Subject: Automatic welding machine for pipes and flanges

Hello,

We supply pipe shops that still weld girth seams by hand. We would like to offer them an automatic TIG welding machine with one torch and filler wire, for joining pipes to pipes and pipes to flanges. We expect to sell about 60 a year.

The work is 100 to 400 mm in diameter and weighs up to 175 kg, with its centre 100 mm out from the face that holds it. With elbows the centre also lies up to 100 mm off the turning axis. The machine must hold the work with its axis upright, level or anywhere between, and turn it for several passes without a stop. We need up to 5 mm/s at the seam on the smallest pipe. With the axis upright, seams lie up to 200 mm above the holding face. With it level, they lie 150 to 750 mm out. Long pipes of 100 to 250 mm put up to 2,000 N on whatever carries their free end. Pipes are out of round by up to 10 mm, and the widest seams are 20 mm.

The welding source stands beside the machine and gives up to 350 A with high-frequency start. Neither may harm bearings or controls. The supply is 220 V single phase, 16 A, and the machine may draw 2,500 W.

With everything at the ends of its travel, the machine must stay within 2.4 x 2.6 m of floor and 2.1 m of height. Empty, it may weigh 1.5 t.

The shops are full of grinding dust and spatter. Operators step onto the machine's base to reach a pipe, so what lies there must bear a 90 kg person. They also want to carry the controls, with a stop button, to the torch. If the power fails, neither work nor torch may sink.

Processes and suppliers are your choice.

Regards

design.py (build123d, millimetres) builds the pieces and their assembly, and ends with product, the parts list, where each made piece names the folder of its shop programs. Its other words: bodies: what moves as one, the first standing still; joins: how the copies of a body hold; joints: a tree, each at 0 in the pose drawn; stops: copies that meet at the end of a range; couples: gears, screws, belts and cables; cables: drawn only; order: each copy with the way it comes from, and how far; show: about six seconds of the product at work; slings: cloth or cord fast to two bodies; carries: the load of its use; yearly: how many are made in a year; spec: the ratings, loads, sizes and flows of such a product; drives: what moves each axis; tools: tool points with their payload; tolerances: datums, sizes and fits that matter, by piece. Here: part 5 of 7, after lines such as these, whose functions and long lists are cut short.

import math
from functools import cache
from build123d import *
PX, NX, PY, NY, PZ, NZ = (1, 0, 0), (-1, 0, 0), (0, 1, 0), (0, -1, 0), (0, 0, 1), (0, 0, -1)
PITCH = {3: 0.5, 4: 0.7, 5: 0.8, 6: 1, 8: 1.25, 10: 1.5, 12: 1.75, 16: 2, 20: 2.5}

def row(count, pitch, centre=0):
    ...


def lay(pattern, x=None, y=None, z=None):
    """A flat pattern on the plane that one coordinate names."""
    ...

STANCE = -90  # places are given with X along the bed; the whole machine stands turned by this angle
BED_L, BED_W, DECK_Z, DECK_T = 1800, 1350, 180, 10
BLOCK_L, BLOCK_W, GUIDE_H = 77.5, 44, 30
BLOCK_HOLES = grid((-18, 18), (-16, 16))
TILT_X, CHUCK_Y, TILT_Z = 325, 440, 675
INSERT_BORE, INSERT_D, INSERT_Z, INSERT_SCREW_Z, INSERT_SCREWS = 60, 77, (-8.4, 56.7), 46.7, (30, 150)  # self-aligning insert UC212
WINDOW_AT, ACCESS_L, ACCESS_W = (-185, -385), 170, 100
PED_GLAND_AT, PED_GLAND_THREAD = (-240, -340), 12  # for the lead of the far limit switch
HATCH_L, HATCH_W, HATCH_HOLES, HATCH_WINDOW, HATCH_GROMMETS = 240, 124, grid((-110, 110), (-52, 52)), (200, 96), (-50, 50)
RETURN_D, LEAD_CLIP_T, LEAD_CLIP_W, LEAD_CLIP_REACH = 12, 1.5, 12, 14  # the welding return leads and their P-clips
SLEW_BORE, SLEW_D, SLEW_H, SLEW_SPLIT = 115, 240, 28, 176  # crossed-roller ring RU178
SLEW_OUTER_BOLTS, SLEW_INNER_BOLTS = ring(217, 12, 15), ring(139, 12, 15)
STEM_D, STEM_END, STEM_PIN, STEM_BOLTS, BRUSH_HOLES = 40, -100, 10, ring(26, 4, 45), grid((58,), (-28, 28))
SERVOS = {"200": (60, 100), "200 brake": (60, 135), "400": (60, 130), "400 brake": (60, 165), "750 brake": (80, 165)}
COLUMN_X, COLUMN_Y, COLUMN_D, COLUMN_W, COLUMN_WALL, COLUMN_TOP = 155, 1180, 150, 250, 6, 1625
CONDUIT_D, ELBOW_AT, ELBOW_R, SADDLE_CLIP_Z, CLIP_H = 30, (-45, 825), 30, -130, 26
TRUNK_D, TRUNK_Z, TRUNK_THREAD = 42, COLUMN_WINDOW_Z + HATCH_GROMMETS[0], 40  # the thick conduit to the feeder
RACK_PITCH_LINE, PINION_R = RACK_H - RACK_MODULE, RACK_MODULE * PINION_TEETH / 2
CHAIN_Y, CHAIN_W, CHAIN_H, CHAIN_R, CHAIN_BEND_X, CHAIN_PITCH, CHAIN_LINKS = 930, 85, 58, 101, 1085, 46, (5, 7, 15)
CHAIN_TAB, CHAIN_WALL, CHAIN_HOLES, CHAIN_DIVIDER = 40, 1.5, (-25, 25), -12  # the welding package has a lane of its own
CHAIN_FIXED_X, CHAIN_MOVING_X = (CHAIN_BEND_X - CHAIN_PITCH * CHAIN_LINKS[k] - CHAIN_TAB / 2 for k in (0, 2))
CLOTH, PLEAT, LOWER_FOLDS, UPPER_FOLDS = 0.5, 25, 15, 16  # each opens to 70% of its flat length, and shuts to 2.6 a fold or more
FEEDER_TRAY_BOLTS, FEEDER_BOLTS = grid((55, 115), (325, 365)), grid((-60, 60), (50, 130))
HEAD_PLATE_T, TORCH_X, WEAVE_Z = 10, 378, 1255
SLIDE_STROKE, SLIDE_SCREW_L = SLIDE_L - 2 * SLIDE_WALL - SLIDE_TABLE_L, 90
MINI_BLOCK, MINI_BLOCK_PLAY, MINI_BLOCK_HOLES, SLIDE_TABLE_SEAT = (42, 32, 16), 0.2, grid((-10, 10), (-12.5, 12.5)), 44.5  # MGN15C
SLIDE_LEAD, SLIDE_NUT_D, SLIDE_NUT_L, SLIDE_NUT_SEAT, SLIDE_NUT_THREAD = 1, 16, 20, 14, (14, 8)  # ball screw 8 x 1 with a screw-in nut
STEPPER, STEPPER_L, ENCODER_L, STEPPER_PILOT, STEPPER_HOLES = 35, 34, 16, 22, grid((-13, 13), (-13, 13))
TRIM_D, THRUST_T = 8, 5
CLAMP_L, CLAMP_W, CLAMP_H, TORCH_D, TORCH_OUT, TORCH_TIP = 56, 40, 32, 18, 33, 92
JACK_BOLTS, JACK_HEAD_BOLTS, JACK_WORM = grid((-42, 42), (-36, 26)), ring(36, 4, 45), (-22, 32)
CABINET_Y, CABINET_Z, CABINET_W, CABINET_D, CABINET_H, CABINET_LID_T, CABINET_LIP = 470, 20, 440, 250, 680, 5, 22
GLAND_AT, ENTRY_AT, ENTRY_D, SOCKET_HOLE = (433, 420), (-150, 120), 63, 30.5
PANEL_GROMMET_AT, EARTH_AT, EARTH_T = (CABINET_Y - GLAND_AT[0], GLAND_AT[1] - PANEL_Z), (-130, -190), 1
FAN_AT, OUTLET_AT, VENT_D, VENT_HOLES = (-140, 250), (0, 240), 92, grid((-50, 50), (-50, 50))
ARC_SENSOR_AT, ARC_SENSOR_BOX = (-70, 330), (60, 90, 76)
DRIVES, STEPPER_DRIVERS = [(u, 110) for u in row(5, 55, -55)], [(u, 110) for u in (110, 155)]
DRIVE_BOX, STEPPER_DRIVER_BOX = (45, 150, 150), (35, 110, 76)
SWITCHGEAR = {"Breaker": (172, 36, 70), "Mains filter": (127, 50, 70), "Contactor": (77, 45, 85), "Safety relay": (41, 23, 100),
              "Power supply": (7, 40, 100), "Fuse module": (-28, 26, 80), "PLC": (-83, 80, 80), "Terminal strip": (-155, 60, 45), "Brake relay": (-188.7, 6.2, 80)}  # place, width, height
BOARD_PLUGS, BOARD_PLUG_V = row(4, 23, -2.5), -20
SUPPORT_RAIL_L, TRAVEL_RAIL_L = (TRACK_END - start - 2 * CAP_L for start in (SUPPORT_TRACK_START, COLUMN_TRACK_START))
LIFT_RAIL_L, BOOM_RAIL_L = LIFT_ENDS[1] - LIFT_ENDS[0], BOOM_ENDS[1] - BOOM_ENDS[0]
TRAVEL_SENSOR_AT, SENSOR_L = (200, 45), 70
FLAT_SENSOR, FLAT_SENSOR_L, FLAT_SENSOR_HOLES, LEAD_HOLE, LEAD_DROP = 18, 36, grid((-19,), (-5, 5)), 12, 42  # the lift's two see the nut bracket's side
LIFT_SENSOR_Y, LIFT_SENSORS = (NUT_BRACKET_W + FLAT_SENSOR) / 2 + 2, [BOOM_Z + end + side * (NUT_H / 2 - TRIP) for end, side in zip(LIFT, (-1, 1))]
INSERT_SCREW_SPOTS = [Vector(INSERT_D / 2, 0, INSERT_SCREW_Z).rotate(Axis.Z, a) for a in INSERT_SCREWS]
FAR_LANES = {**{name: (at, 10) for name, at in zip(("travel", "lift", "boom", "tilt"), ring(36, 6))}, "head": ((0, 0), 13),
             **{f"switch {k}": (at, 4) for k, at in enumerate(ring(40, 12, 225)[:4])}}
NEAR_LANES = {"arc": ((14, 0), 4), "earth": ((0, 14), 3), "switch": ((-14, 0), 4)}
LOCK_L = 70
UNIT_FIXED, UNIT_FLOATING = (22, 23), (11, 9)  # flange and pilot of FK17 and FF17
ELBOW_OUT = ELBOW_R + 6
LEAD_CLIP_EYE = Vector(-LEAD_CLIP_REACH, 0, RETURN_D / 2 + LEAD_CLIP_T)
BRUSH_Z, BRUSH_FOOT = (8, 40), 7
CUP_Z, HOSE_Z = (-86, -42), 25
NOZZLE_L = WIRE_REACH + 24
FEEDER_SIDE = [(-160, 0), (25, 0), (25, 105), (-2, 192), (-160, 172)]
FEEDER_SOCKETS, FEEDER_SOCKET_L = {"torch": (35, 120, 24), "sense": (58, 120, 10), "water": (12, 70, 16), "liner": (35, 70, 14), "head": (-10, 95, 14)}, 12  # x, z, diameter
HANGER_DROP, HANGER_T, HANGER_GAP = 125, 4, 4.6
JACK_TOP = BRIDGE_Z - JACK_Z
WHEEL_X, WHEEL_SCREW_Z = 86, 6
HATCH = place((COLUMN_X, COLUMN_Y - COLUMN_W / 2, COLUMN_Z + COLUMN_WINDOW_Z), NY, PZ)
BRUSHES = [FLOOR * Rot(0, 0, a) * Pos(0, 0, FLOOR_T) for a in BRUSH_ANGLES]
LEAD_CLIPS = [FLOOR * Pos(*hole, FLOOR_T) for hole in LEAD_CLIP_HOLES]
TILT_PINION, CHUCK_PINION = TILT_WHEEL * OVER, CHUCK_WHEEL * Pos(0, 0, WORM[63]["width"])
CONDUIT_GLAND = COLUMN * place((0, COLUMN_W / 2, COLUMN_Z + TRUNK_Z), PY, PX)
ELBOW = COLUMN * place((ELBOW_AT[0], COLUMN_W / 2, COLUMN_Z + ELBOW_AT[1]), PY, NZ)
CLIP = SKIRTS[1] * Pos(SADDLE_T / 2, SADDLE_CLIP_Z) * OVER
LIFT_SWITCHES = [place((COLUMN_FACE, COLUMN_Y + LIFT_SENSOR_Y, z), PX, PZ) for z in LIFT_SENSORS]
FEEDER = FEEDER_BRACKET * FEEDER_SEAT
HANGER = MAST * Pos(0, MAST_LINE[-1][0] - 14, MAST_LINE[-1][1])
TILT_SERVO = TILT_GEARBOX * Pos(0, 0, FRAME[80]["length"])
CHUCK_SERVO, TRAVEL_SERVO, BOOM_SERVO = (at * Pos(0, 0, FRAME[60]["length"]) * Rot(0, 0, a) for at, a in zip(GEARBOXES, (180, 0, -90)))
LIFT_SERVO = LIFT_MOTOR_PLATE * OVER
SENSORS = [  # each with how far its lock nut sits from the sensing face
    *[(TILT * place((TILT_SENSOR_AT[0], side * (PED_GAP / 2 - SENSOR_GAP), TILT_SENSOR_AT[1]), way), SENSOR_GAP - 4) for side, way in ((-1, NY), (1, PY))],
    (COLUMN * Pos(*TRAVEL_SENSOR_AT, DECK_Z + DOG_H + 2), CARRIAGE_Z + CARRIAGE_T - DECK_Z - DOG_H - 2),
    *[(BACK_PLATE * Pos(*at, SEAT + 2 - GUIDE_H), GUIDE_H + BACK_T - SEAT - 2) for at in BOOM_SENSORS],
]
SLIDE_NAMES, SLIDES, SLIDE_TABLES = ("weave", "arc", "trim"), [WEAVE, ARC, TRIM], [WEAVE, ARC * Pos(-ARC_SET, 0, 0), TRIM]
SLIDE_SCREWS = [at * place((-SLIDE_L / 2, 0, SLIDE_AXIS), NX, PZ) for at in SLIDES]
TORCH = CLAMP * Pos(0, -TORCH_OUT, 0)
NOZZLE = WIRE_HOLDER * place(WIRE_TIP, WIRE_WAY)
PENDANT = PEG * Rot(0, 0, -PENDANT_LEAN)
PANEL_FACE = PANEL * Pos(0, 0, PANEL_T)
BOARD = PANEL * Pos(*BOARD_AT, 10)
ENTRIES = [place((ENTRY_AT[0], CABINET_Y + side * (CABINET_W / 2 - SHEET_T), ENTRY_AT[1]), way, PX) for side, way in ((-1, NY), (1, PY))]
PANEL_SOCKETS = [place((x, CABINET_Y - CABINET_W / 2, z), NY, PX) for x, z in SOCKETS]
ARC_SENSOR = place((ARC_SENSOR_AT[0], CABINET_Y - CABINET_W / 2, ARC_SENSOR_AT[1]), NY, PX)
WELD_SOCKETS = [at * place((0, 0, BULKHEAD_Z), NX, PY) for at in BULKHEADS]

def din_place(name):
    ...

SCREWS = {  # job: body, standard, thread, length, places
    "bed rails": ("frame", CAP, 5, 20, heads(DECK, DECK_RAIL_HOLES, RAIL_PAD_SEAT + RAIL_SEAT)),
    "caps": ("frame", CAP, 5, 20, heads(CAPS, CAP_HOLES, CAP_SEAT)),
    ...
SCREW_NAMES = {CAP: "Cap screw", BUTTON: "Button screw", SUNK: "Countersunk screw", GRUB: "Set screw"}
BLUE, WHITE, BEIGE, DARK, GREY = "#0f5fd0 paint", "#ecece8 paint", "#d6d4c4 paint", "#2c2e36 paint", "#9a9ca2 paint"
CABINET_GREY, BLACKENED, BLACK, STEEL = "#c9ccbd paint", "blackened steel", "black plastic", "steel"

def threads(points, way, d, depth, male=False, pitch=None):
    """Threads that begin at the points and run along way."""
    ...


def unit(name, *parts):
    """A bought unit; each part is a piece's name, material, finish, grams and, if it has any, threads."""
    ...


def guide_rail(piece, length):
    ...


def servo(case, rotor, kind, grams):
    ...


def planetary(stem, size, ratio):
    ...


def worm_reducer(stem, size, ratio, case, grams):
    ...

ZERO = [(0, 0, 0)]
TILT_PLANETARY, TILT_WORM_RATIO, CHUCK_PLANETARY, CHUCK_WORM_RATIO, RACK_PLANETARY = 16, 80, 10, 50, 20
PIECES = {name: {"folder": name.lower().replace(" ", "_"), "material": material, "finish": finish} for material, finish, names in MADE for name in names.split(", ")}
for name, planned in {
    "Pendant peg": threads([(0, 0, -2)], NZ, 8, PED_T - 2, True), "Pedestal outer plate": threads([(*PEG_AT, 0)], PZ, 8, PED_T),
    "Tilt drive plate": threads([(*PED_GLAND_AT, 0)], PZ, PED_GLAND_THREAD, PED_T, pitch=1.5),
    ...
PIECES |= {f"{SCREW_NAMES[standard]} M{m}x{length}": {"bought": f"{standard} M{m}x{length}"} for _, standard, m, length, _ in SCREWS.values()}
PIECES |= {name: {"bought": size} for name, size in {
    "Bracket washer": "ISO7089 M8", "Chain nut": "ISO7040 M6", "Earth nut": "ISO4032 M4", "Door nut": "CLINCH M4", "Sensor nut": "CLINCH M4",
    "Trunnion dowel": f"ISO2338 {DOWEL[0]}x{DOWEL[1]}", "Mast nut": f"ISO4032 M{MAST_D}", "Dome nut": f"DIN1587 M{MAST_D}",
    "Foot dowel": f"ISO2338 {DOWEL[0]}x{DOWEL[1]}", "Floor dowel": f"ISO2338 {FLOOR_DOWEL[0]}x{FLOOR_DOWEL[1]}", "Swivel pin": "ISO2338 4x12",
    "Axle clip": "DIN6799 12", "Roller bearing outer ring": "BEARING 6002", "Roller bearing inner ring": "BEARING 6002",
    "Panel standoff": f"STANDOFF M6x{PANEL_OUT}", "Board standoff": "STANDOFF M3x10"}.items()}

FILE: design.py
for bought in [
    unit("levelling wedge mount 140 x 115, 30 kN", ("Levelling wedge", "cast iron", "#8d8a80 paint", 6500)),
    guide_rail("Support rail", SUPPORT_RAIL_L), guide_rail("Travel rail", TRAVEL_RAIL_L), guide_rail("Lift rail", LIFT_RAIL_L), guide_rail("Boom rail", BOOM_RAIL_L),
    unit("size 20 ball guide block with wipers and steel scrapers", ("Guide block", STEEL, STEEL, 300, threads(lay(BLOCK_HOLES, z=GUIDE_H), NZ, 5, 7))),
    unit("inductive switch M12 x 1, 24 V PNP", ("Limit switch", "brass", "nickel", 30, threads(ZERO, PZ, 12, SENSOR_L - 6, True, 1))),
    unit("lock nut M12 x 1", ("Switch nut", "brass", "nickel", 4, threads(ZERO, PZ, 12, 4, False, 1))),
    unit("flat inductive switch 18 x 18 x 36, 24 V PNP", ("Lift switch", "PBT-GF30", BLACK, 25)),
    unit("round stop 20 x 22, polyurethane on a steel core", ("Stop buffer", "TPU", "black rubber", 20)),
    unit("enclosed drag chain 45 x 70, R100, with divider and end brackets", ("Drag chain", "PA6-GF30", "#23262f plastic", 750)),
    unit("conduit gland M40 x 1.5", ("Conduit gland", "PA6", BLACK, 45, threads(ZERO, NZ, TRUNK_THREAD, 15, True, 1.5))),
    unit("gland nut M40 x 1.5", ("Conduit nut", "PA6", BLACK, 9, threads(ZERO, PZ, TRUNK_THREAD, 7, False, 1.5))),
    unit("swivelling conduit elbow M25 x 1.5", ("Conduit elbow", "PA6", BLACK, 40, threads(ZERO, NZ, 25, 9, True, 1.5))),
    unit("conduit clip 30", ("Conduit clip", "PA6", BLACK, 15)),
    unit(f"cable P-clip {RETURN_D}, for M5", ("Lead clip", "PA6", BLACK, 2)),
    unit("self-aligning flanged bearing unit, housing ME12 with sealed insert UC212", ("Bearing housing", "cast iron", DARK, 3300),
         ("Trunnion bearing inner ring", STEEL, STEEL, 900, [t for at in INSERT_SCREW_SPOTS for t in threads([at], -Vector(at.X, at.Y).normalized(), 10, (INSERT_D - INSERT_BORE) / 2)])),
    unit("graphite-plugged bronze flanged bush 40 x 50 x 15", ("Pinion bush", "bronze", "bronze", 140)),
    unit("grease nipple DIN 71412 A M6", ("Grease nipple", STEEL, "zinc steel", 3, threads(ZERO, NZ, 6, 5.5, True))),
    unit("heavy washer DIN 6340 10.5", ("Table washer", STEEL, BLACKENED, 16)),
    unit("conical washer DIN 6796 10", ("Table conical washer", STEEL, BLACKENED, 6)),
    unit("sealed crossed-roller bearing RU178", ("Slewing outer ring", STEEL, STEEL, 4100), ("Slewing inner ring", STEEL, STEEL, 2700, threads(lay(SLEW_INNER_BOLTS, z=0), PZ, 8, SLEW_H))),
    unit("open cable grommet 44", ("Grommet", "rubber", "black rubber", 6)),
    unit("open cable grommet 44 for 4 mm sheet", ("Panel grommet", "rubber", "black rubber", 7)),
    unit("push-in cable grommet 12 for a 6 mm wall", ("Lead grommet", "rubber", "black rubber", 1)),
    unit("membrane grommet 44", ("Membrane grommet", "rubber", "black rubber", 11)),
    unit("sealing cable grommet 63 with cord grips, 3 ways, IP54", ("Near entry grommet", "rubber", "black rubber", 35)),
    unit("sealing cable grommet 63 with cord grips, 9 ways, IP54", ("Far entry grommet", "rubber", "black rubber", 32)),
    unit("self-adhesive foam strip 5 x 3", ("Door seal", "foam", "black rubber", 1)),
    unit("filter fan 24 V 5 W, 50 m3/h, IP54", ("Filter fan", "ABS V0", "grey plastic", 260, threads(lay(VENT_HOLES, z=0), PZ, 4, 9))),
    unit("outlet filter 120, IP54", ("Outlet filter", "ABS V0", "grey plastic", 110, threads(lay(VENT_HOLES, z=0), PZ, 4, 9))),
    unit("isolated arc voltage sensor with HF filter, 0 to 50 V in, 0 to 10 V out", ("Arc sensor", "aluminium", "aluminium", 320)),
    unit("serrated lock washer DIN 6798 A 4.3", ("Earth lock washer", STEEL, "zinc steel", 0.4)),
    unit("crimp ring lug M4, 2.5 mm2", ("Earth lug", "copper", "nickel", 2)),
    unit("touch pendant 7 inch, 24 V 8 W, with stop button", ("Pendant", "ABS", "#6d6f73 plastic", 1100), ("Pendant screen", "PC", "#b79c92 plastic", 120), ("Stop button", "PC", "#c0281e plastic", 30)),
    worm_reducer("Tilt", 110, TILT_WORM_RATIO, "cast iron", (24500, 7800, 2700)), worm_reducer("Chuck", 63, CHUCK_WORM_RATIO, "aluminium", (3400, 2050, 750)),
    planetary("Tilt", 80, TILT_PLANETARY), planetary("Chuck", 60, CHUCK_PLANETARY), planetary("Rack", 60, RACK_PLANETARY),
    servo("Tilt servo", "Tilt rotor", "750 brake", 3700), servo("Chuck servo", "Chuck rotor", "200 brake", 1500), servo("Travel servo", "Travel rotor", "400", 1400),
    servo("Lift servo", "Lift rotor", "400 brake", 1900), servo("Boom servo", "Boom rotor", "200", 1000),
    unit("parallel key DIN 6885 A 12 x 8 x 125", ("Tilt pinion key", STEEL, STEEL, 92)),
    unit("parallel key DIN 6885 A 8 x 7 x 56", ("Chuck pinion key", STEEL, STEEL, 24)),
    unit("sprung brush holder on an insulating foot, with copper-graphite brush 25 x 32, 250 A", ("Brush holder", "brass", "brass", 500, threads(lay(BRUSH_HOLES, z=0), PZ, 6, BRUSH_FOOT)), ("Brush", "copper", "copper", 190)),
    unit("three-jaw scroll chuck K11-500, clamp range 25 to 475", ("Chuck body", "cast iron", "#b4aca4 steel", 102000), ("Chuck scroll", STEEL, STEEL, 14000),
         ("Chuck key pinion", STEEL, BLACKENED, 700), ("Chuck jaw", STEEL, STEEL, 3300)),
    unit("pipe 108 x 6, bevelled", ("Workpiece", STEEL, "#77747a steel", 740)),
    unit("ball screw support unit FK17", ("Fixed unit", STEEL, BLACKENED, 700), ("Fixed unit sleeve", STEEL, STEEL, 150)),
    unit("bearing lock nut M17 x 1", ("Bearing lock nut", STEEL, BLACKENED, 30, threads(ZERO, PZ, 17, 13, False, 1))),
    unit("ball screw support unit FF17", ("Floating unit", STEEL, BLACKENED, 330), ("Floating unit sleeve", STEEL, STEEL, 60)),
    unit("ball screw 25 x 4 with flanged nut SFU2504", ("Ball screw", STEEL, STEEL, 3500, threads([(0, 0, -sum(UNIT_FIXED))], NZ, 17, 15, True, 1)), ("Ball nut", STEEL, STEEL, 400)),
    unit("clamp-hub disc coupling 14 x 14, 6 N m", ("Coupling", "aluminium", "aluminium", 80)),
    unit(f"folded fabric bellows 270 x 75, {LOWER_FOLDS} folds, 30 to 560 long", ("Lower bellows", "fabric", "#1e2438 fabric", 350)),
    unit(f"folded fabric bellows 270 x 75, {UPPER_FOLDS} folds, 32 to 600 long", ("Upper bellows", "fabric", "#1e2438 fabric", 370)),
    unit("TIG filler feeder unit 24 V 60 W with speed input and insulated liner and gas valve", ("Wire feeder", STEEL, "#34363c paint", 5200, threads(lay(FEEDER_BOLTS, z=0), PZ, 6, 9)),
         ("Feeder door", STEEL, "#1a8cff paint", 300), ("Feeder knob", "ABS", "white plastic", 30), ("Wire spool", STEEL, "#8a8688 plastic", 5000)),
    unit("spring hose hanger with eye and ring", ("Hose hanger", STEEL, "#33406a paint", 70)),
    unit("size 15 miniature ball guide MGN15C with end seals, 92 long", ("Slide rail", STEEL, STEEL, 98), ("Slide block", STEEL, STEEL, 59, threads(lay(MINI_BLOCK_HOLES, z=MINI_BLOCK[2]), NZ, 3, 5))),
    unit("size 14 stepper motor 24 V 1.5 A with multi-turn absolute encoder and preloaded ball screw 8 x 1", ("Stepper", STEEL, DARK, 230), ("Stepper screw", STEEL, STEEL, 70),
         ("Slide nut", STEEL, STEEL, 28, threads(ZERO, NZ, *SLIDE_NUT_THREAD, True, 1))),
    unit("M8 lead screw with machined end and screw-in brass nut", ("Trim screw", STEEL, STEEL, 42, threads([(0, 0, -3)], NZ, TRIM_D, SLIDE_SCREW_L - 3, True)),
         ("Trim nut", "brass", "brass", 28, threads(ZERO, NZ, *SLIDE_NUT_THREAD, True, 1) + threads([(0, 0, SLIDE_NUT_L)], NZ, TRIM_D, SLIDE_NUT_L + SLIDE_NUT_THREAD[1]))),
    unit("star knob screw M6 x 25", ("Swivel screw", STEEL, BLACK, 14, threads(ZERO, NZ, 6, 25, True))),
    unit("star knob screw M10 x 70, brass tip", ("Lock screw", STEEL, BLACK, 70, threads(ZERO, NZ, 10, LOCK_L, True))),
    unit("water-cooled TIG machine torch 350 A, with tungsten", ("Torch", "brass", "#d8d4cc plastic", 190, threads([(0, 0, CUP_Z[1])], NZ, 12, 14, True, 1))),
    unit("alumina gas cup", ("Gas cup", "ceramic", "#e8a4b4 plastic", 22, threads([(0, 0, CUP_Z[1])], NZ, 12, 14, False, 1))),
    unit("cold-wire guide nozzle 1.2", ("Wire nozzle", "brass", "nickel", 30)),
    unit("lead screw jack with worm gearbox, 5 kN, 1 mm a turn", ("Jack", "cast iron", "#7f8c78 paint", 1900),
         ("Jack screw", STEEL, STEEL, 600, threads(lay(JACK_HEAD_BOLTS, z=JACK_TOP), NZ, 6, 9)), ("Jack worm", STEEL, STEEL, 280)),
    unit("spoked handwheel 112 with handle and keyed bore 12", ("Handwheel", "aluminium", "aluminium", 180, threads([(14, 0, WHEEL_SCREW_Z)], NX, 5, 6.2)), ("Crank handle", "aluminium", "aluminium", 35)),
    unit("rubber machine foot 40 x 20, M8", ("Cabinet foot", "rubber", "black rubber", 45, threads(ZERO, PZ, 8, 10, True))),
    unit("servo drive 220 V 750 W with safe torque off", ("Servo drive", "PC-ABS", "#2c2e36 plastic", 1000)),
    unit("closed-loop stepper driver 24 V 2 A", ("Stepper driver", "aluminium", DARK, 220)),
    unit("DIN rail TH35 x 7.5", ("DIN rail", STEEL, "zinc steel", 120)),
    unit("two-pole circuit breaker 230 V 16 A, with rail clip", ("Breaker", "PA6", "white plastic", 240)),
    unit("mains filter 230 V 16 A, with rail clip", ("Mains filter", STEEL, "zinc steel", 400)),
    unit("contactor 230 V 18 A, 24 V coil, with rail clip", ("Contactor", "PA6", "grey plastic", 380)),
    unit("two-channel safety relay 24 V, with rail clip", ("Safety relay", "PA6", "yellow plastic", 190)),
    unit("power supply 230 V to 24 V 10 A, with rail clip", ("Power supply", "aluminium", "aluminium", 650)),
    unit("electronic fuse 24 V, channels of 2, 2, 2, 4 and 6 A, with rail clip", ("Fuse module", "PA6", "grey plastic", 110)),
    unit("motion PLC 24 V, 8 axes, with rail clip", ("PLC", "PC-ABS", "grey plastic", 420)),
    unit("terminal strip 32 A with earth terminals, with rail clip", ("Terminal strip", "PA6", "grey plastic", 150)),
    unit("solid-state relay 24 V DC 2 A with suppressor, 6.2 wide, with rail clip", ("Brake relay", "PA6", "grey plastic", 35)),
    unit("cable gland M20 x 1.5", ("Gland", "PA6", BLACK, 12, threads(ZERO, NZ, 20, 9, True, 1.5))),
    unit("gland nut M20 x 1.5", ("Gland nut", "PA6", BLACK, 3, threads(ZERO, PZ, 20, 5, False, 1.5))),
    unit("cable gland M12 x 1.5", ("Lead gland", "PA6", BLACK, 4, threads(ZERO, NZ, PED_GLAND_THREAD, 8, True, 1.5))),
    *[unit(f"{name}, M30 x 1.5", (piece, "brass", BLACK, 70, threads(ZERO, NZ, 30, 14, True, 1.5))) for piece, name in (  # drawn with one shape
        ("Mains inlet", "keyed mains inlet 250 V 16 A, two poles and earth"), ("Welder socket", "keyed signal socket for start, set-point and coolant flow"),
        ("Return socket", "insulated welding socket 400 A"), ("Torch socket", "insulated central connector for 350 A, gas, water and sense lead"))],
    unit("lockable main switch, two poles, 230 V 20 A", ("Main switch", "PA6", "#c0281e plastic", 120, threads(ZERO, NZ, 30, 14, True, 1.5))),
    unit("latching stop button 40, two break contacts", ("Cabinet stop button", "PA6", "#c0281e plastic", 80, threads(ZERO, NZ, 30, 14, True, 1.5))),
    unit("socket nut M30 x 1.5", ("Socket nut", "brass", "nickel", 18, threads(ZERO, PZ, 30, 6, False, 1.5))),
]:
    PIECES |= bought
PIECES["Workpiece"]["prop"] = True
PIECES["Drag chain"]["flexible"] = True  # its links are stiff, and hinge on their pins


# What moves as one, and what joins it


def copies(text):
    """'Slider 5..8, Deck' stands for Slider-5 to Slider-8 and Deck-1."""
    names = []
    for item in text.split(", "):
        name, _, span = item.rpartition(" ") if item[-1].isdigit() else (item, "", "1")
        first, _, last = span.partition("..")
        names += [item] if item[0] == "@" else [f"{name}-{k}" for k in range(int(first), int(last or first) + 1)]
    return names


SCREW_COPIES, counted = {}, {}
for job, (_, standard, m, length, places) in SCREWS.items():
    name = f"{SCREW_NAMES[standard]} M{m}x{length}"
    SCREW_COPIES[job] = [f"{name}-{counted.get(name, 0) + k + 1}" for k in range(len(places))]
    counted[name] = counted.get(name, 0) + len(places)

BODIES = {body: copies(text) + [name for job, names in SCREW_COPIES.items() if SCREWS[job][0] == body for name in names] for body, text in {
    "frame": "Deck",
    "cradle": "Cradle top, Cradle side 1..2, Cradle end, Cradle back, Cradle cover, Stop peg 1..2, Plinth, Cradle floor, Floor dowel 1..2, Cable trunnion, Drive trunnion, Trunnion bearing inner ring 1..2, Tilt gear, "
              "Trunnion dowel 1..4, Gear washer, Limit dog 1..2, Slewing outer ring, Chuck worm case, Chuck planetary, Chuck adapter, Chuck servo, Shaft guard, Brush holder 1..2, Brush 1..2, Lead clip 1..3",
    "tilt pinion": "Tilt pinion, Tilt pinion key, Tilt worm wheel, Gear washer 2",
    "tilt worm": "Tilt worm, Tilt carrier",
    "tilt rotor": "Tilt rotor, Tilt sun",
    "table": "Slewing inner ring, Spindle, Ring gear, Insulator, Faceplate, Insulating bush 1..6, Table washer 1..6, Table conical washer 1..6, Collector stem, Chuck body, Chuck scroll, Chuck key pinion 1..3, "
             "Chuck jaw 1..3, Workpiece",
    "chuck pinion": "Chuck pinion, Chuck pinion key, Chuck worm wheel, Shaft washer",
    "chuck worm": "Chuck worm, Chuck carrier",
    "chuck rotor": "Chuck rotor, Chuck sun",
    "carriage": "Carriage plate, Slider 5..8, Guide block 5..8, Gearbox plate, Rack planetary, Rack adapter, Travel servo, Chain bracket, Column foot, Column, Column cap, "
                "Chain nut 1..2, Column cover, Grommet 2..3, Guide strip 1..2, Lift rail 1..2, Stop buffer 3..4, Lift end plate 1..2, Fixed unit, Floating unit, Motor spacer 1..2, "
                "Lift motor plate, Lift servo, Motor hood, Lower bellows, Upper bellows, Limit switch 3, Switch nut 3, Lift switch 1..2, Lead grommet 1..2, Conduit gland, Conduit nut, Conduit elbow",
    "travel pinion": "Rack pinion, Rack carrier",
    "travel rotor": "Travel rotor, Rack sun",
    "saddle": "Saddle, Guide block 9..16, Saddle skirt 1..2, Nut bracket, Ball nut, Boom motor spacer, Boom motor plate, Rack planetary 2, Rack adapter 2, Boom servo, "
              "Conduit clip, Stop collar 1..2",
    "lift screw": "Ball screw, Fixed unit sleeve, Floating unit sleeve, Bearing lock nut, Coupling, Lift rotor",
    "boom": "Boom back plate, Boom rail 1..2, Boom rack, Boom tube, Boom plug 1..2, Boom tray, Stop buffer 5..6, Limit switch 4..5, Switch nut 4..5, Feeder bracket, Wire feeder, "
            "Feeder door, Feeder knob, Wire spool, Hose mast, Mast nut 1..3, Dome nut, Head plate, Slide frame, Slide rail, Stepper",
    "hanger": "Hose hanger",
    "boom pinion": "Rack pinion 2, Rack carrier 2",
    "boom rotor": "Boom rotor, Rack sun 2",
    "weave table": "Slide table, Slide block, Slide nut, Slide frame 2, Slide rail 2, Stepper 2",
    "weave screw": "Stepper screw",
    "arc table": "Slide table 2, Slide block 2, Slide nut 2, Torch arm, Slide frame 3, Slide rail 3, Thrust plate",
    "arc screw": "Stepper screw 2",
    "trim table": "Slide table 3, Slide block 3, Trim nut, Swivel post",
    "trim screw": "Trim screw, Trim knob",
    "torch": "Torch clamp, Swivel pin, Swivel screw, Torch, Torch sleeve, Gas cup, Wire holder, Wire nozzle, Nozzle sleeve",
    "support": "Support base, Slider 1..4, Guide block 1..4, Support leg 1..2, Support back, Support top, Post bush 1..4, Jack",
    "lock screw": "Lock screw",
    "handwheel": "Jack worm, Handwheel, Crank handle",
    "support head": "Support bridge, Support post 1..4, Jack screw, Roller cheek 1..4, Roller sole 1..2, Roller back 1..2, Roller axle 1..2, Axle clip 1..2, "
                    "Roller spacer 1..4, Roller bearing inner ring 1..4, Bracket washer 1..4",
    "near roller": "Roller, Roller hub, Roller bearing outer ring 1..2",
    "far roller": "Roller 2, Roller hub 2, Roller bearing outer ring 3..4",
}.items()}

JOINS = [[a, b, how] for how, pairs in {
    "weld": [("Side beam 1..2", "End beam 1..2, Cross beam 1..3"), ("Deck", "Side beam 1..2, End beam 1..2, Cross beam 1..3, Step plate, Support rail pad 1..2, Travel rail pad 1..2, Rack pad"),
             ("Side beam", "Foot plate 1, Foot plate 3, Side pad 1, Side pad 3, Side pad 5"), ("Side beam 2", "Foot plate 2, Foot plate 4, Side pad 2, Side pad 4, Side pad 6"),
             ("End beam 2", "End pad"),
             ("Pedestal foot, Pedestal rim 1..2", "Pedestal outer plate, Pedestal inner plate"), ("Pedestal foot", "Pedestal rim 1..2"), ("Pedestal rim", "Pedestal rim 2"),
             ("Pedestal gear plate", "Pedestal foot 2, Pedestal rim 3..4, Pedestal boss 1..6, Stop peg 3"), ("Pedestal foot 2", "Pedestal rim 3..4"), ("Pedestal rim 3", "Pedestal rim 4"),
             ("Cradle top", "Cradle side 1..2, Cradle end, Cradle back, Plinth"), ("Cradle side 1..2", "Cradle end, Cradle back"), ("Cradle side 2", "Stop peg 1..2"),
             ("Column", "Column foot, Column cap, Guide strip 1..2"), ("Boom tube", "Boom tray, Boom plug 1..2"),
             ("Support leg 1..2", "Support base, Support top, Support back"),
             ("Roller cheek 1..2", "Roller sole, Roller back"), ("Roller cheek 3..4", "Roller sole 2, Roller back 2"),
             ("Cabinet shell", "Cabinet top, Cabinet bottom")],
    "rests": [("Foot plate", "Levelling wedge"), ("Foot plate 3", "Levelling wedge 2"), ("Foot plate 4", "Levelling wedge 3"), ("Foot plate 2", "Levelling wedge 4"),
              ("End pad", "Levelling wedge 5"), ("Pendant", "Pendant peg")],
    "glue": [("Torch", "Torch sleeve"), ("Wire nozzle", "Nozzle sleeve"), ("Cabinet bottom", "Door seal"), ("Cabinet top", "Door seal 2")],
    "press": [("Roller hub", "Roller, Roller bearing outer ring 1..2"), ("Roller hub 2", "Roller 2, Roller bearing outer ring 3..4"), ("Support top", "Post bush 1..4"),
              ("Step plate", "Foot dowel 1..4"), ("Cradle side", "Floor dowel"), ("Cradle side 2", "Floor dowel 2"),
              ("Pedestal gear plate", "Pinion bush"), ("Cradle side", "Trunnion dowel 1..2"), ("Cradle side 2", "Trunnion dowel 3..4"),
              ("Torch clamp", "Swivel pin"), ("Floating unit sleeve", "Ball screw"), ("Cabinet shell", "Near entry grommet, Far entry grommet"),
              ("Cabinet shell", "Panel standoff 1..4, Door nut 1..6, Sensor nut 1..2"), ("Mounting panel", "Board standoff 1..4")],  # this line's are clinched into the sheet
    "clamp": [("Tilt sun", "Tilt rotor"), ("Chuck sun", "Chuck rotor"), ("Rack sun", "Travel rotor"), ("Rack sun 2", "Boom rotor"), ("Coupling", "Ball screw, Lift rotor"),
              ("Chuck jaw 1..3", "Workpiece"), ("DIN rail", ", ".join(SWITCHGEAR))],
}.items() for first, second in pairs for a in copies(first) for b in copies(second)]


def stood(v):
    """A point or direction on the bed, as the machine stands."""
    return [round(c, 5) + 0 for c in Vector(v).rotate(Axis.Z, STANCE)]


def joint(name, kind, on, moves, at, axis, span=None, **more):
    return {"name": name, "type": kind, "on": on, "moves": moves, "at": stood(at.position), "axis": stood(axis), **({"range": list(span)} if span else {}), **more}


def shaft(name, on, at, **more):
    """A body that turns all round about the Z axis of its place."""
    return joint(name, "hinge", on, name, at, Plane(at).z_dir, **more)


PINION_TURN, SLIDE_TURN, TRIM_TURN = 180 / (math.pi * PINION_R), 360 / SLIDE_LEAD, 360 / PITCH[TRIM_D]  # degrees a millimetre


def couple(follows, drive, ratio, between, bought=False):
    return {"follows": follows, "drive": drive, "ratio": ratio, "between": copies(between), **({"unit": True} if bought else {})}


def stops(name, span, *pairs):
    return [{"joint": name, "at": at, "between": copies(pair)} for at, pair in zip(span, pairs)]


def drive(name, by, rated, peak, speed, brake=False):
    return {"joint": name, "by": copies(by), "rated": rated, "peak": peak, "speed": speed, "brake": brake}


# Steps of assembly


def put(text, way=PZ, travel=100):
    return [{"put": copies(text), "from": stood(way), "travel": travel}]


def steer(text, *path):
    return [{"put": copies(text), "path": [stood(move) for move in path]}]


def group(name, first, *steps):
    return [{"group": name, "steps": [{"put": copies(first)}, *sum(steps, [])]}]


def fasten(*jobs, singly=False, spare=5):
    """The screws of these jobs: one step for each way they face, or one for each screw."""
    steps = []
    for job in jobs:
        ways = {}
        for name, at in zip(SCREW_COPIES[job], SCREWS[job][4]):
            ways.setdefault((*stood(Plane(at).z_dir), singly and name), []).append(name)
        steps += [{"put": names, "from": list(way[:3]), "travel": SCREWS[job][3] + spare} for way, names in ways.items()]
    return steps


def reducer(stem, number=1):
    return ", ".join(f"{stem} {part} {number}" for part in ("planetary", "adapter", "carrier", "sun"))


def roller_bracket(k):
    first, second = 2 * k - 1, 2 * k
    way, back = (NX, PX) if k == 1 else (PX, NX)
    rings = lambda n: f"Roller bearing outer ring {n}, Roller bearing inner ring {n}"
    return group(f"bracket {k}", f"Roller sole {k}", put(f"Roller back {k}", PZ, 120), put(f"Roller cheek {first}", back, 20), put(f"Roller cheek {second}", way, 20),
                 group(f"roller {k}", f"Roller {k}", put(f"Roller hub {k}", way, 55), put(rings(first), back, 20), put(rings(second), way, 20)), put(f"@roller {k}"),
                 put(f"Roller spacer {first}..{second}"), put(f"Roller axle {k}", back), put(f"Axle clip {k}", PZ, 30))


def slide(k, screw):
    """Rail, block, table and screw of one of the head's slides."""
    name, at = SLIDE_NAMES[k - 1], Plane(SLIDES[k - 1])
    return (put(f"Slide rail {k}", at.z_dir, 60) + fasten(f"{name} rail") + put(f"Slide block {k}", at.x_dir, 110) + put(f"Slide table {k}", at.z_dir, 50)
            + fasten(f"{name} table") + put(screw, -at.x_dir, 100))


PEG_LIFT = (PENDANT * Pos(-5, 5, 0)).position - PENDANT.position
ORDER = [{"put": copies("Levelling wedge 1..5")}, *sum([
    group("bed", "Side beam", put("End beam", NX), put("End beam 2", PX), put("Cross beam 1..3"), put("Side beam 2", PY), put("Deck"),
          put("Step plate, Support rail pad 1..2, Travel rail pad 1..2, Rack pad"),
          put("Foot plate 1..4, Side pad 1..6, End pad", NZ, 30)), put("@bed"),
    put("Support rail 1..2, Travel rail 1..2, Travel rack"), fasten("bed rails", "travel rack"),
    put("Guide block 1..2", PX, 900), put("Guide block 3..4", PX, 800), put("Guide block 7..8", NX, 400), put("Guide block 5..6", NX, 150),

    group("near pedestal", "Pedestal foot", put("Pedestal inner plate"), put("Pedestal rim", PX), put("Pedestal rim 2", NX), put("Pedestal outer plate", NY),
          put("Bearing housing, Trunnion bearing inner ring", PY, 30), fasten("near housing"), put("Limit switch", PY, 90), put("Switch nut", PY, 50), put("Pendant peg", NY, 20)),
    put("@near pedestal"), fasten("near foot"), put("Foot dowel 1..2", PZ, 60),
    group("cradle", "Cradle top", put("Cradle side 1..2", NZ), put("Cradle back", NX), put("Cradle end", PX), put("Plinth"), put("Stop peg 1..2", PY, 20),
          put("Slewing outer ring, Slewing inner ring"), fasten("slewing ring"), put("Spindle", PZ, 200), fasten("spindle"), put("Ring gear", NZ, 200), fasten("ring gear"),
          put("Insulator"), group("faceplate", "Faceplate", put("Collector stem", NZ, 30), fasten("stem")), put("@faceplate", PZ, 300), put("Insulating bush 1..6", PZ, 40),
          put("Table washer 1..6", PZ, 20), put("Table conical washer 1..6", PZ, 20), fasten("faceplate"),
          group("chuck drive", "Cradle floor", put("Chuck worm case, Chuck worm wheel, Chuck worm"),
                group("chuck pinion", "Chuck pinion", put("Chuck pinion key", Plane(CHUCK_PINION).x_dir, 20)), put("@chuck pinion", PZ, 120),
                put("Shaft washer", NZ, 30), fasten("chuck pinion"), put("Shaft guard", NZ, 30), fasten("chuck worm"),
                put(reducer("Chuck"), NX, 50), fasten("chuck gearbox"), put("Chuck servo, Chuck rotor", NX, 40), fasten("chuck servo"), put("Lead clip 1..3", PZ, 20), fasten("lead clips")),
          put("@chuck drive", NZ, 160), fasten("floor"), put("Floor dowel 1..2", NZ, 30),
          steer("Brush holder, Brush", (0, 20, 0), (0, 0, 20), (-280, 0, 0)), steer("Brush holder 2, Brush 2", (-70, 0, 0), (0, 0, 20), (-160, 0, 0)), fasten("brushes"),
          put("Cradle cover", NX, 20), fasten("cradle cover"), put("Cable trunnion, Limit dog", NY, 30), put("Drive trunnion, Limit dog 2", PY, 30),
          fasten("trunnions", "cradle dogs"), put("Trunnion dowel 1..2", NY, 30), put("Trunnion dowel 3..4", PY, 30)),
    put("@cradle", PY, 90),
    group("far pedestal", "Pedestal foot 2", put("Pedestal gear plate"), put("Pedestal rim 3", PX), put("Pedestal rim 4", NX), put("Pedestal boss 1..6", PY, 70), put("Stop peg 3", NY, 20),
          put("Bearing housing 2, Trunnion bearing inner ring 2", NY, 30), put("Pinion bush, Grease nipple", NY, 30), fasten("far housing"),
          put("Limit switch 2", NY, 90), put("Switch nut 2", NY, 50)),
    put("@far pedestal", PY, 130), fasten("far foot"), put("Foot dowel 3..4", PZ, 60), fasten("inserts"), put("Tilt gear", PY, 70), put("Gear washer", PY, 40), fasten("tilt gear"),
    put("Slider 1..8"), fasten("support blocks", "carriage blocks"), put("Cover cap 1..8"), fasten("caps"),
    put("Stop buffer 1..2, Limit dog 3..4, Deck buffer"), fasten("deck stops"), put("Support rail cover 1..2, Travel rail cover 1..2"), fasten("rail covers"),
    group("tilt drive", "Tilt drive plate", put("Tilt worm case, Tilt worm wheel, Tilt worm", PY, 20), fasten("tilt worm"),
          group("tilt pinion", "Tilt pinion", put("Tilt pinion key", Plane(TILT_PINION).x_dir, 20)), put("@tilt pinion", NY, 180), put("Gear washer 2", PY, 20), fasten("tilt pinion"),
          put(reducer("Tilt"), NX, 50), fasten("tilt gearbox"), put("Tilt servo, Tilt rotor", NX, 40), fasten("tilt servo"), put("Lead gland", PY, 20)),
    put("@tilt drive", PY, 100), fasten("drive plate"), put("End cap", NY, 20), fasten("end cap"),
    group("near cover", "Access cover", put("Grommet", PY, 20)), put("@near cover", PY, 20), fasten("near cover"),
    group("far cover", "Access cover 2", put("Membrane grommet", NY, 20)), put("@far cover", NY, 20), fasten("far cover"),
    put("Socket bracket 1..2"), fasten("socket brackets"), put("Torch socket, Return socket", NX, 40), steer("Socket nut 5..6", (25, 0, 0), (0, 0, 70), (-150, 0, 0)),
    put("Chuck body, Chuck scroll, Chuck key pinion 1..3, Chuck jaw 1..3"), fasten("chuck"),

    group("carriage", "Carriage plate", put("Gearbox plate", NZ, 20), fasten("gearbox plate"), put(reducer("Rack"), PZ, 70), fasten("travel gearbox"),
          put("Rack pinion", NZ, 40), fasten("travel pinion"), put("Travel servo, Travel rotor", PZ, 40), fasten("travel servo"), put("Limit switch 3"), put("Switch nut 3", PZ, 60)),
    put("@carriage"), fasten("carriage"), put("Chain bracket", PZ, 30), fasten("chain bracket"), put("Drag chain", PZ, 60), fasten("chain, fixed end", "chain, moving end"),
    put("Chain nut 1..2", NZ, 15),
    group("column", "Column", put("Column foot", NZ, 20), put("Column cap"), put("Guide strip 1..2", PX, 20), put("Lift rail 1..2, Lift switch 1..2, Lead grommet 1..2", PX, 60), fasten("lift rails", "lift switches"),
          put("Conduit gland, Conduit elbow", PY, 20), put("Conduit nut", NY, 260),
          group("hatch", "Column cover", put("Grommet 2..3", NY, 20)), put("@hatch", NY, 20), fasten("column cover")),
    put("@column", PZ, 250), fasten("column", singly=True), put("Guide block 9..12", PZ, 600), put("Lift end plate", NZ, 30), fasten("lower end plate"),
    put("Fixed unit, Fixed unit sleeve", NZ, 40), fasten("fixed unit"),
    group("ball screw", "Ball screw, Ball nut", put("Nut bracket", PZ, 450), fasten("ball nut")), put("@ball screw", PZ, 1050),
    put("Lift end plate 2", PZ, 40), fasten("upper end plate"), put("Floating unit, Floating unit sleeve", PZ, 40), fasten("floating unit"),
    put("Stop buffer 3..4", PX, 80), fasten("lift stops"),
    group("saddle", "Saddle", put("Guide block 13..16, Stop collar 1..2", PX, 20), fasten("boom blocks", "saddle stops")), put("@saddle", PX, 30), fasten("lift blocks", "nut bracket"),
    put("Bearing lock nut", NZ, 50), put("Coupling", NZ, 30), put("Motor spacer 1..2", NZ, 20),
    group("lift motor", "Lift motor plate", put("Lift servo, Lift rotor", NZ, 45), fasten("lift servo")), put("@lift motor", NZ, 45), fasten("lift motor plate", singly=True),
    steer("Motor hood", (0, 0, 48), (80, 0, 0)), fasten("hood"),
    put("Lower bellows, Upper bellows", PX, 90), fasten("bellows, end plates", "bellows, saddle"),
    put("Saddle skirt", NY, 20), put("Saddle skirt 2", PY, 20), fasten("skirts"), put("Conduit clip", PY, 20), fasten("saddle clip"),

    group("boom", "Boom tube", put("Boom plug", NY, 20), put("Boom plug 2", PY, 20), put("Boom tray", NZ, 20), put("Boom back plate", NX, 20), fasten("boom tube"),
          put("Boom rack", PZ, 30), fasten("boom rack"), put("Boom rail 1..2", NX, 20), fasten("boom rails", "boom front")),
    put("@boom", PY, 800), put("Stop buffer 5..6", NX, 20), fasten("boom stops"), put("Limit switch 4..5", PX, 80), put("Switch nut 4..5", PX, 40), put("Boom motor spacer", PX, 20),
    group("boom drive", "Boom motor plate", put(reducer("Rack", 2), PX, 50), fasten("boom gearbox"), put("Rack pinion 2", NX, 40), fasten("boom pinion"),
          put("Boom servo, Boom rotor", PX, 40), fasten("boom servo")),
    put("@boom drive", PX, 80), fasten("boom motor plate"),
    group("feeder", "Feeder bracket", put("Wire feeder, Feeder door, Feeder knob, Wire spool", Plane(FEEDER).z_dir, 30), fasten("feeder")),
    put("@feeder", PY, 150), fasten("feeder bracket"),
    group("mast", "Hose mast", put("Mast nut", NZ, 40), put("Mast nut 3", PY, 30), put("Hose hanger", PY, 30), put("Dome nut", PY, 20)), put("@mast", PZ, 30), put("Mast nut 2", NZ, 30),
    put("Head plate", NY, 20), fasten("head plate"),
    put("Slide frame", NY, 20), fasten("weave slide"), slide(1, "Stepper, Stepper screw, Slide nut"), fasten("weave stepper"),
    put("Slide frame 2", NY, 20), fasten("arc slide"), slide(2, "Stepper 2, Stepper screw 2, Slide nut 2"), fasten("arc stepper"),
    put("Torch arm", NY, 20), fasten("torch arm"),
    group("trim", "Slide frame 3", slide(3, "Trim screw, Trim nut"), put("Thrust plate", NY, 25), fasten("thrust plate"), put("Trim knob", NY, 20), fasten("trim knob")),
    put("@trim", NY, 120), fasten("trim slide"), put("Swivel post", NZ, 20), fasten("swivel post"),
    group("torch", "Torch clamp", put("Swivel pin", PY, 15), group("barrel", "Torch", put("Torch sleeve", NZ, 120)), put("@barrel", PZ, 120), put("Gas cup", NZ, 60), fasten("torch"),
          put("Wire holder", NY, 20), fasten("wire holder"),
          group("nozzle", "Wire nozzle", put("Nozzle sleeve", Plane(NOZZLE).z_dir, 50)), put("@nozzle", Plane(NOZZLE).z_dir, 100), fasten("wire nozzle")),
    put("@torch", NY, 80), steer("Swivel screw", (0, 26, 0), (0, 0, -40)),

    group("support", "Support base", put("Support leg 1..2"), put("Support back"), put("Support top"), put("Post bush 1..4", PZ, 50),
          put("Jack, Jack screw, Jack worm"), fasten("jack"), put("Handwheel, Crank handle", PX, 30), fasten("handwheel")),
    put("@support"), fasten("support base"), steer("Lock screw", (0, 0, 65), (150, 0, 0)),
    group("support head", "Support bridge", put("Support post 1..4", NZ, 20), fasten("posts"), roller_bracket(1), put("@bracket 1"), roller_bracket(2), put("@bracket 2"),
          put("Bracket washer 1..4", NZ, 10), fasten("roller brackets")),
    put("@support head", PZ, 130), fasten("jack head"),

    group("cabinet", "Cabinet shell", steer("Door nut 1..6", (10, 0, 0), (0, 0, CABINET_H)), put("Sensor nut 1..2", PY, 10), put("Cabinet bottom", NZ, 20),
          put("Earth lock washer 3", PZ, 10), put("Earth lug 3", PZ, 10), fasten("shell earth"), put("Cabinet top"), put("Cabinet foot 1..4", NZ, 20), put("Panel standoff 1..4, Gland", PX, 25),
          put("Gland nut", NX, 20), put("Near entry grommet, Gland 2, Mains inlet, Welder socket, Arc sensor", NY, 60),
          put("Far entry grommet, Filter fan, Gland nut 2, Socket nut 1..2", PY, 60), fasten("arc sensor"), fasten("fan", spare=40), put("Door seal 1..2", NX, 10)),
    put("@cabinet", NX), fasten("cabinet"), put("Earth lock washer 2", PZ, 10), put("Earth lug 2", PZ, 10), fasten("bed earth"),
    group("panel", "Mounting panel", put("Board standoff 1..4", PX, 20), put("Servo drive 1..5, Stepper driver 1..2, DIN rail, Panel grommet, Earth lock washer", NX, 20),
          put("Earth lug", NX, 20), fasten("drivers", "din rail", "panel earth"),
          *[put(name, NY, 400) for name in reversed(SWITCHGEAR)], put("Interface board", NX, 20), fasten("board")),  # the modules also clip on from the front
    put("@panel", NX, 260), fasten("panel"), put("Main switch, Cabinet stop button", NY, 60), put("Socket nut 3..4", PY, 60),
    group("door", "Cabinet door", put("Outlet filter", NX, 20), fasten("outlet", "door earth"), put("Earth lock washer 4", PX, 15), put("Earth lug 4", PX, 15), put("Earth nut", PX, 15)),
    put("@door", NX, 20), fasten("door"),
    steer("Pendant, Pendant screen, Stop button", PEG_LIFT, (0, -70, 0)), put("Workpiece", PZ, 30),
], [])]


# Cables


def laid(body, radius, *corners):
    """A straight run with rounded corners."""
    corners = [Vector(p) for p in corners]
    ways = [(b - a).normalized() for a, b in zip(corners, corners[1:])]
    spots = [(body, corners[0], ways[0])]
    for p, a, b in zip(corners[1:], ways, ways[1:]):
        back = radius * math.tan(math.radians(a.get_angle(b)) / 2)
        spots += [(body, p - a * back, a), (body, p + b * back, b)]
    return spots + [(body, corners[-1], ways[-1])]


def hung(body, *points):
    """A free run; the cable finds its own direction at each point."""
    return [(body, Vector(p), None) for p in points]


def lead(body, at, point, way, length=0):
    """Where a cable leaves a piece along way; a negative length leads it in."""
    start, out = (at * Pos(point)).position, (at * Pos(way)).position - at.position
    spots = [(body, start + out * step, out * math.copysign(1, length)) for step in sorted({0, abs(length)})]
    return spots if length >= 0 else spots[::-1]


def cable(d, *runs, finish="black rubber"):
    spots = sum(runs, [])
    spots = [s for k, s in enumerate(spots) if k == 0 or (s[1] - spots[k - 1][1]).length > 1]
    chords = [b[1] - a[1] for a, b in zip(spots, spots[1:])]
    ways = [way or sum((c / c.dot(c) for c in chords[max(k - 1, 0):k + 1]), Vector()).normalized() for k, (_, _, way) in enumerate(spots)]
    return {"d": d, "finish": finish, "through": [[body, stood(p), stood(way)] for (body, p, _), way in zip(spots, ways)]}


def servo_socket(at, kind, side=0):
    size, length = SERVOS[kind]
    return (at * (Pos(0, size / 2 + 7, length - 25) if side else Pos(0, size / 2 + 12, length - 35))).position


def drive_plug(k):
    return (PANEL_FACE * Pos(DRIVES[k][0], DRIVES[k][1] - DRIVE_BOX[1] / 2 - 10, DRIVE_BOX[2] - 20)).position


def terminal(name, u=0, v=0):
    """A terminal on the front of a rail module, of a servo drive (0 to 4) or of a stepper driver (5, 6)."""
    if name in SWITCHGEAR:
        return (din_place(name) * Pos(u, v, SWITCHGEAR[name][2])).position
    a, b = (DRIVES + STEPPER_DRIVERS)[name]
    return (PANEL_FACE * Pos(a + u, b + v, (DRIVE_BOX if name < len(DRIVES) else STEPPER_DRIVER_BOX)[2])).position


WIRES = {"mains": (6, "grey rubber"),  # live, neutral and earth
         "24 V": (4, "blue rubber"),  # plus and return
         "signal": (4, "orange rubber"),  # screened, up to eight cores
         "stepper": (6, "black rubber")}  # four cores for the two phases, and six screened ones for the encoder


def wire(kind, *corners):
    d, finish = WIRES[kind]
    return cable(d, laid("frame", 3.2 * d, *corners), finish=finish)


def jumper(kind, a, b, out=-135):
    """A sheathed lead between two terminals."""
    return wire(kind, a, (out, a.Y, a.Z), (out, b.Y, b.Z), b)


def cabinet_exit(start, lane, y):
    """From a terminal or plug down the cabinet and out through its lane of an entry grommet, as far as y."""
    near = y < CABINET_Y
    spot = (ENTRIES[not near] * Pos(*(NEAR_LANES if near else FAR_LANES)[lane][0])).position
    return [*start, (spot.X, start[-1][1], spot.Z), (spot.X, y, spot.Z)]


def from_front(p, x=-200):
    return [tuple(p), (x, p.Y, p.Z)]


CHAIN_Z, CHAIN_END_X = (DECK_Z + CHAIN_H / 2, DECK_Z + CHAIN_H / 2 + 2 * CHAIN_R), CHAIN_MOVING_X + CHAIN_TAB / 2


def through_chain(d, before, y, out, *after):
    """Over the deck, round the drag chain in the lane at y, so far outside its middle line, and on over the carriage."""
    low, high = CHAIN_Z[0] - out, CHAIN_Z[1] + out
    return [*laid("frame", 3.3 * d, *before, (600, y, low), (CHAIN_BEND_X, y, low)), ("frame", Vector(CHAIN_BEND_X + CHAIN_R + out, y, sum(CHAIN_Z) / 2), Vector(PZ)),
            *laid("carriage", 3.3 * d, (CHAIN_BEND_X, y, high), (Vector(after[0]).X, y, high), *after)]


def from_cabinet(start, lane, y, out, *after):
    """Up to the deck, past the torch socket's bracket and into the chain."""
    corners, wide = cabinet_exit(start, lane, y - 40), y + 22
    return through_chain(FAR_LANES[lane][1], [*corners, (corners[-1][0] + 20, wide, CHAIN_Z[0] - out), (300, wide, CHAIN_Z[0] - out)], y, out, *after)


def into_pedestal(across):
    """Through the near pedestal's grommet and up towards the tilt axis."""
    x, z = TILT_X + WINDOW_AT[0] + across[0], TILT_Z + WINDOW_AT[1] + across[1]
    return [(x, 135, z), (x, 52, z), (x, 52, z + 130)]


def through_trunnion(d, entry, across):
    x, z = TILT_X + across[0], TILT_Z + across[1]
    return laid("frame", 3.2 * d, *into_pedestal(entry), (x, 52, z - 110), (x, 52, z), (x, 100, z)) + laid("cradle", 0, (x, 170, z), (x, 188, z))


def clipped(run, eyes):
    """On from the trunnion's mouth, down to the cradle's floor and through its clips."""
    mouth = run[-1][1]
    return run + laid("cradle", 3.2 * RETURN_D, mouth, mouth + (0, 30, 0), eyes[0] - (0, 45, 0), eyes[-1] + (0, 10, 0))


def shifted(run, x):
    return [(body, p + (x, 0, 0), way) for body, p, way in run]


def coiled(centre, radius, turns, d):
    """Spare length that lies on the floor."""
    quarters = [Vector(NY).rotate(Axis.Z, 90 * k) for k in range(4 * turns + 1)]
    return [("frame", Vector(*centre, d / 2 + 0.5 + d * k / 3.5) + out * radius, out.rotate(Axis.Z, 90)) for k, out in enumerate(quarters)]


SOCKET_ENDS = [(at * Pos(0, 0, -z)).position for at, z in zip(PANEL_SOCKETS + WELD_SOCKETS, (26, 26, 50, 50, 26, 26))]
FEEDER_ENDS = {name: (x, FEEDER_SIDE[0][0] - FEEDER_SOCKET_L, z) for name, (x, z, _) in FEEDER_SOCKETS.items()}
SENSOR_ENDS = [(at * Pos(0, 0, SENSOR_L)).position for at, _ in SENSORS]
ARC_PLUGS = [(ARC_SENSOR * Pos(u, -ARC_SENSOR_BOX[1] / 2 - 10, 35)).position for u in row(3, 15)]
RING_AT = (HANGER * Pos(0, 0, -HANGER_DROP)).position
SADDLE_CLIP, HATCH_Y, HATCH_Z = (CLIP * Pos(0, 0, CLIP_H)).position, HATCH.position.Y, [HATCH.position.Z + u for u in HATCH_GROMMETS]

ELBOW_X, ELBOW_Z, LOOP_Z = ELBOW.position.X, ELBOW.position.Z, 830
# The lift's conduit hangs as a U, 600 long between its ends, with a radius of 93; the U rises by 50 at the top of the lift and sinks by 190 at the bottom.
LIFT_LOOP = (lead("carriage", ELBOW, (ELBOW_R + 6, 0, ELBOW_OUT), PX, 20)
             + laid("saddle", (SADDLE_CLIP.X - ELBOW_X) / 2, (ELBOW_X, SADDLE_CLIP.Y, 930), (ELBOW_X, SADDLE_CLIP.Y, LOOP_Z), (SADDLE_CLIP.X, SADDLE_CLIP.Y, LOOP_Z), SADDLE_CLIP + (0, 0, 30))[1:])
# The feeder's conduit is 1430 long; its ends are 1070 apart at the most, with the lift up and the boom back.
FEEDER_LOOP = (lead("carriage", CONDUIT_GLAND, (0, 0, 14), PZ, 22) + hung("carriage", (158, 1475, 350), (230, 1565, 243), (405, 1665, 230), (515, 1725, 485))
               + hung("boom", (485, 1790, 800), (483, 1797, 945)) + lead("boom", FEEDER, (45, 190, 58), PY, -10))


def over_boom(socket, x, sag, across):
    """From a socket of the feeder, down past the boom's motor and up through the hanger's ring."""
    ring_spot = RING_AT + (across[0], 0, across[1])
    return (lead("boom", FEEDER, socket, NY, 10) + hung("boom", (x, 1470, 1462 - sag / 4), (x, 1360, 1412), (x, 1230, 1312 + sag), (x, 1140, 1246 + sag), (x, 1050, 1224 + sag),
            (x, 950, 1262 + sag), (x, 880, 1380 + sag / 3), (x, 812, 1505), (ring_spot.X, 745, ring_spot.Z - 22)) + [("boom", ring_spot, Vector(NY))])


def lift_switch_lead(k, y):
    """From the upper grommet up the column, and out through its face to the switch."""
    end, x = (LIFT_SWITCHES[k] * Pos(FLAT_SENSOR / 2 - FLAT_SENSOR_L, 0, FLAT_SENSOR / 2)).position, COLUMN_X - 10 + 6 * k
    hole, z = LIFT_SENSORS[k] - LEAD_DROP, HATCH_Z[1] + 7
    return cable(4, from_cabinet(from_front(terminal("PLC", -5 - 10 * k, -12)), f"switch {2 + k}", y, 14, (230 + 8 * k, y + 12, 440), (x, 1005, z), (x, 1110, z),
                                 (205 - 10 * k, end.Y, z + 100), (205 - 10 * k, end.Y, hole), (end.X, end.Y, hole), end))


BRUSH_TERMINALS = [(at * Pos(80, 0, 54)).position for at in BRUSHES]
LEAD_EYES = [(at * Pos(LEAD_CLIP_EYE)).position for at in LEAD_CLIPS]
BOARD_TERMINALS = [(BOARD * Pos(u, BOARD_PLUG_V, 14)).position for u in BOARD_PLUGS]
LUG_END, STEPPER_PLUG, EARTH_WIRE = (0, 20, 3 + EARTH_T), (0, 0, STEPPER_L + ENCODER_L + 5), "green and yellow rubber"
TILT_PLUG, TRAVEL_PLUG, LIFT_PLUG, BOOM_PLUG = servo_socket(TILT_SERVO, "750 brake"), servo_socket(TRAVEL_SERVO, "400"), servo_socket(LIFT_SERVO, "400 brake", 1), servo_socket(BOOM_SERVO, "200")
CABLES = [
    # Servos: chuck, tilt, travel, lift, boom
    cable(10, laid("frame", 33, drive_plug(4), (drive_plug(4).X, drive_plug(4).Y, GLAND_AT[1]), (-60, *GLAND_AT), (24, *GLAND_AT)), hung("frame", (68, 426, 380), (46, 374, 280), (55, 320, 222), (120, 240, 275)),
          through_trunnion(10, (0, 11), (0, -12)), hung("cradle", (333, 245, 635)), laid("cradle", 0, servo_socket(CHUCK_SERVO, "200 brake") - (0, 15, 0), servo_socket(CHUCK_SERVO, "200 brake"))),
    cable(10, laid("frame", 33, *cabinet_exit([tuple(drive_plug(3))], "tilt", 880), (TILT_PLUG.X, TILT_PLUG.Y, 260), TILT_PLUG)),
    cable(10, from_cabinet([tuple(drive_plug(0))], "travel", 961, 0, TRAVEL_PLUG - (0, 50, 0), TRAVEL_PLUG)),
    cable(10, from_cabinet([tuple(drive_plug(1))], "lift", 950, 0, (262, 1035, 411), (262, 1080, 340), (262, 1143, 340), LIFT_PLUG)),
    cable(10, from_cabinet([tuple(drive_plug(2))], "boom", 939, 0, (215, 960, 455), (COLUMN_X + 6, 1005, HATCH_Z[1] - 6), (COLUMN_X + 6, 1110, HATCH_Z[1] - 6), (ELBOW_X, 1160, 640),
                           (ELBOW_X, 1160, ELBOW_Z), (ELBOW_X, ELBOW.position.Y + 6, ELBOW_Z)), LIFT_LOOP,
          hung("saddle", (SADDLE_CLIP.X, SADDLE_CLIP.Y, 1330), (350, 1335, 1440), (470, 1270, 1425)), laid("saddle", 0, BOOM_PLUG + (0, 30, 0), BOOM_PLUG)),
    cable(CONDUIT_D, LIFT_LOOP),
    # The torch's package of power lead, sense lead, gas hose and two water hoses, which is drawn as one
    cable(20, through_chain(20, [SOCKET_ENDS[4], SOCKET_ENDS[4] + (80, 0, 0)], 904, 0, (COLUMN_X - 7, HATCH_Y, HATCH_Z[0]), (COLUMN_X - 7, 1280, HATCH_Z[0])), shifted(FEEDER_LOOP, -7)),
    # Head cable: 24 V, speed and gas valve for the feeder, ten cores for each stepper, and the boom's two switches
    cable(13, from_cabinet(from_front(terminal("Terminal strip", -15, -12), -190), "head", 926, 0, (COLUMN_X + 10, HATCH_Y, HATCH_Z[0]), (COLUMN_X + 10, 1280, HATCH_Z[0])), shifted(FEEDER_LOOP, 10)),
    cable(TRUNK_D, FEEDER_LOOP),
    # Head: torch hose, cooling water, wire liner, arc voltage lead and the two steppers
    cable(14, over_boom(FEEDER_ENDS["torch"], 476, 0, (3, -12)), hung("boom", (470, 610, 1545), (470, 602, 1465), (478, 636, 1368), (497, 662, 1290), (503, 640, 1228), (502, 580, 1206), (498, 480, 1226), (474, 412, 1236)),
          lead("torch", TORCH, (44, 0, HOSE_Z), PX, -6)),
    cable(12, laid("boom", 37, (FEEDER * Pos(FEEDER_ENDS["water"])).position, (455, 1507.5, 1442), (478, 1442, 1326)),
          hung("boom", (476, 1410, 1256), (475, 1330, 1228), (475, 1150, 1224), (475, 900, 1224), (488, 760, 1226), (500, 687, 1190), (490, 616, 1123),
          (478, 555, 1088), (462, 505, 1102), (444, 478, 1165)), lead("torch", TORCH, (34, 16, HOSE_Z), PY, -8)),
    cable(6, over_boom(FEEDER_ENDS["liner"], 492, 75, (0, 14)), hung("boom", (439, 590, 1640), (416, 500, 1634), (400, 378, 1584), (385, 252, 1490), (378, 192, 1385), (378, 208, 1285)),
          lead("torch", NOZZLE, (0, 0, NOZZLE_L), PZ, -15), finish="grey rubber"),
    cable(5, over_boom(FEEDER_ENDS["sense"], 486, 55, (12, 2)), hung("boom", (480, 580, 1535), (470, 556, 1425), (445, 510, 1362), (420, 420, 1362), (405, 325, 1355), (392, 250, 1312), (388, 228, 1255), (384, 275, 1222)),
          lead("torch", TORCH, (0, -TORCH_D / 2, HOSE_Z), NY, -40)),
    cable(6, over_boom(FEEDER_ENDS["head"], 470, 45, (-12, 2)), hung("boom", (440, 590, 1550), (398, 530, 1470)), lead("weave table", SLIDE_SCREWS[1], STEPPER_PLUG, PZ, -15)),
    cable(6, lead("boom", FEEDER, FEEDER_ENDS["head"], NY, 10), laid("boom", 20, (440, 1505, 1420), (430, 1440, 1339), (430, 660, 1339), (400, 615, 1365), (235, 600, 1365), (235, SLIDE_SCREWS[0].position.Y, WEAVE_Z),
          (SLIDE_SCREWS[0] * Pos(STEPPER_PLUG)).position)),
    # Welding return, from its socket to the brushes
    cable(RETURN_D, lead("frame", WELD_SOCKETS[1], (6, 0, -26), NZ, 20), hung("frame", (118, 198, 258)), clipped(through_trunnion(RETURN_D, (7, -6), (7, 5)), LEAD_EYES[:1]),
          laid("cradle", 0, BRUSH_TERMINALS[1] + (0, -30, 6), BRUSH_TERMINALS[1] + (0, 0, 6))),
    cable(RETURN_D, lead("frame", WELD_SOCKETS[1], (-6, 0, -26), NZ, 20), hung("frame", (106, 188, 256)), clipped(through_trunnion(RETURN_D, (-7, -6), (-7, 5)), LEAD_EYES[1:]),
          laid("cradle", 0, BRUSH_TERMINALS[0] + (-50, 0, 6), BRUSH_TERMINALS[0] + (0, 0, 6))),
    # Arc voltage: from the torch socket's sense pin and from the return to the sensor, and its isolated signal to the PLC
    cable(4, laid("frame", 13, SOCKET_ENDS[4] + (-5, -8, 0), (21, 870, 216), (-35, 870, 216), (-35, 870, 84), (15, 820, 84), (15, 230, 84), (-35, 195, 84), ARC_PLUGS[1] - (0, 0, 85), ARC_PLUGS[1])),
    cable(4, laid("frame", 13, SOCKET_ENDS[5] + (-5, 8, 0), (21, 241, 236), (-25, 241, 236), ARC_PLUGS[2] - (0, 0, 30), ARC_PLUGS[2])),
    wire("signal", *cabinet_exit(from_front(terminal("PLC", 35, -18)), "arc", 205), ARC_PLUGS[0] - (0, 0, 95), ARC_PLUGS[0]),
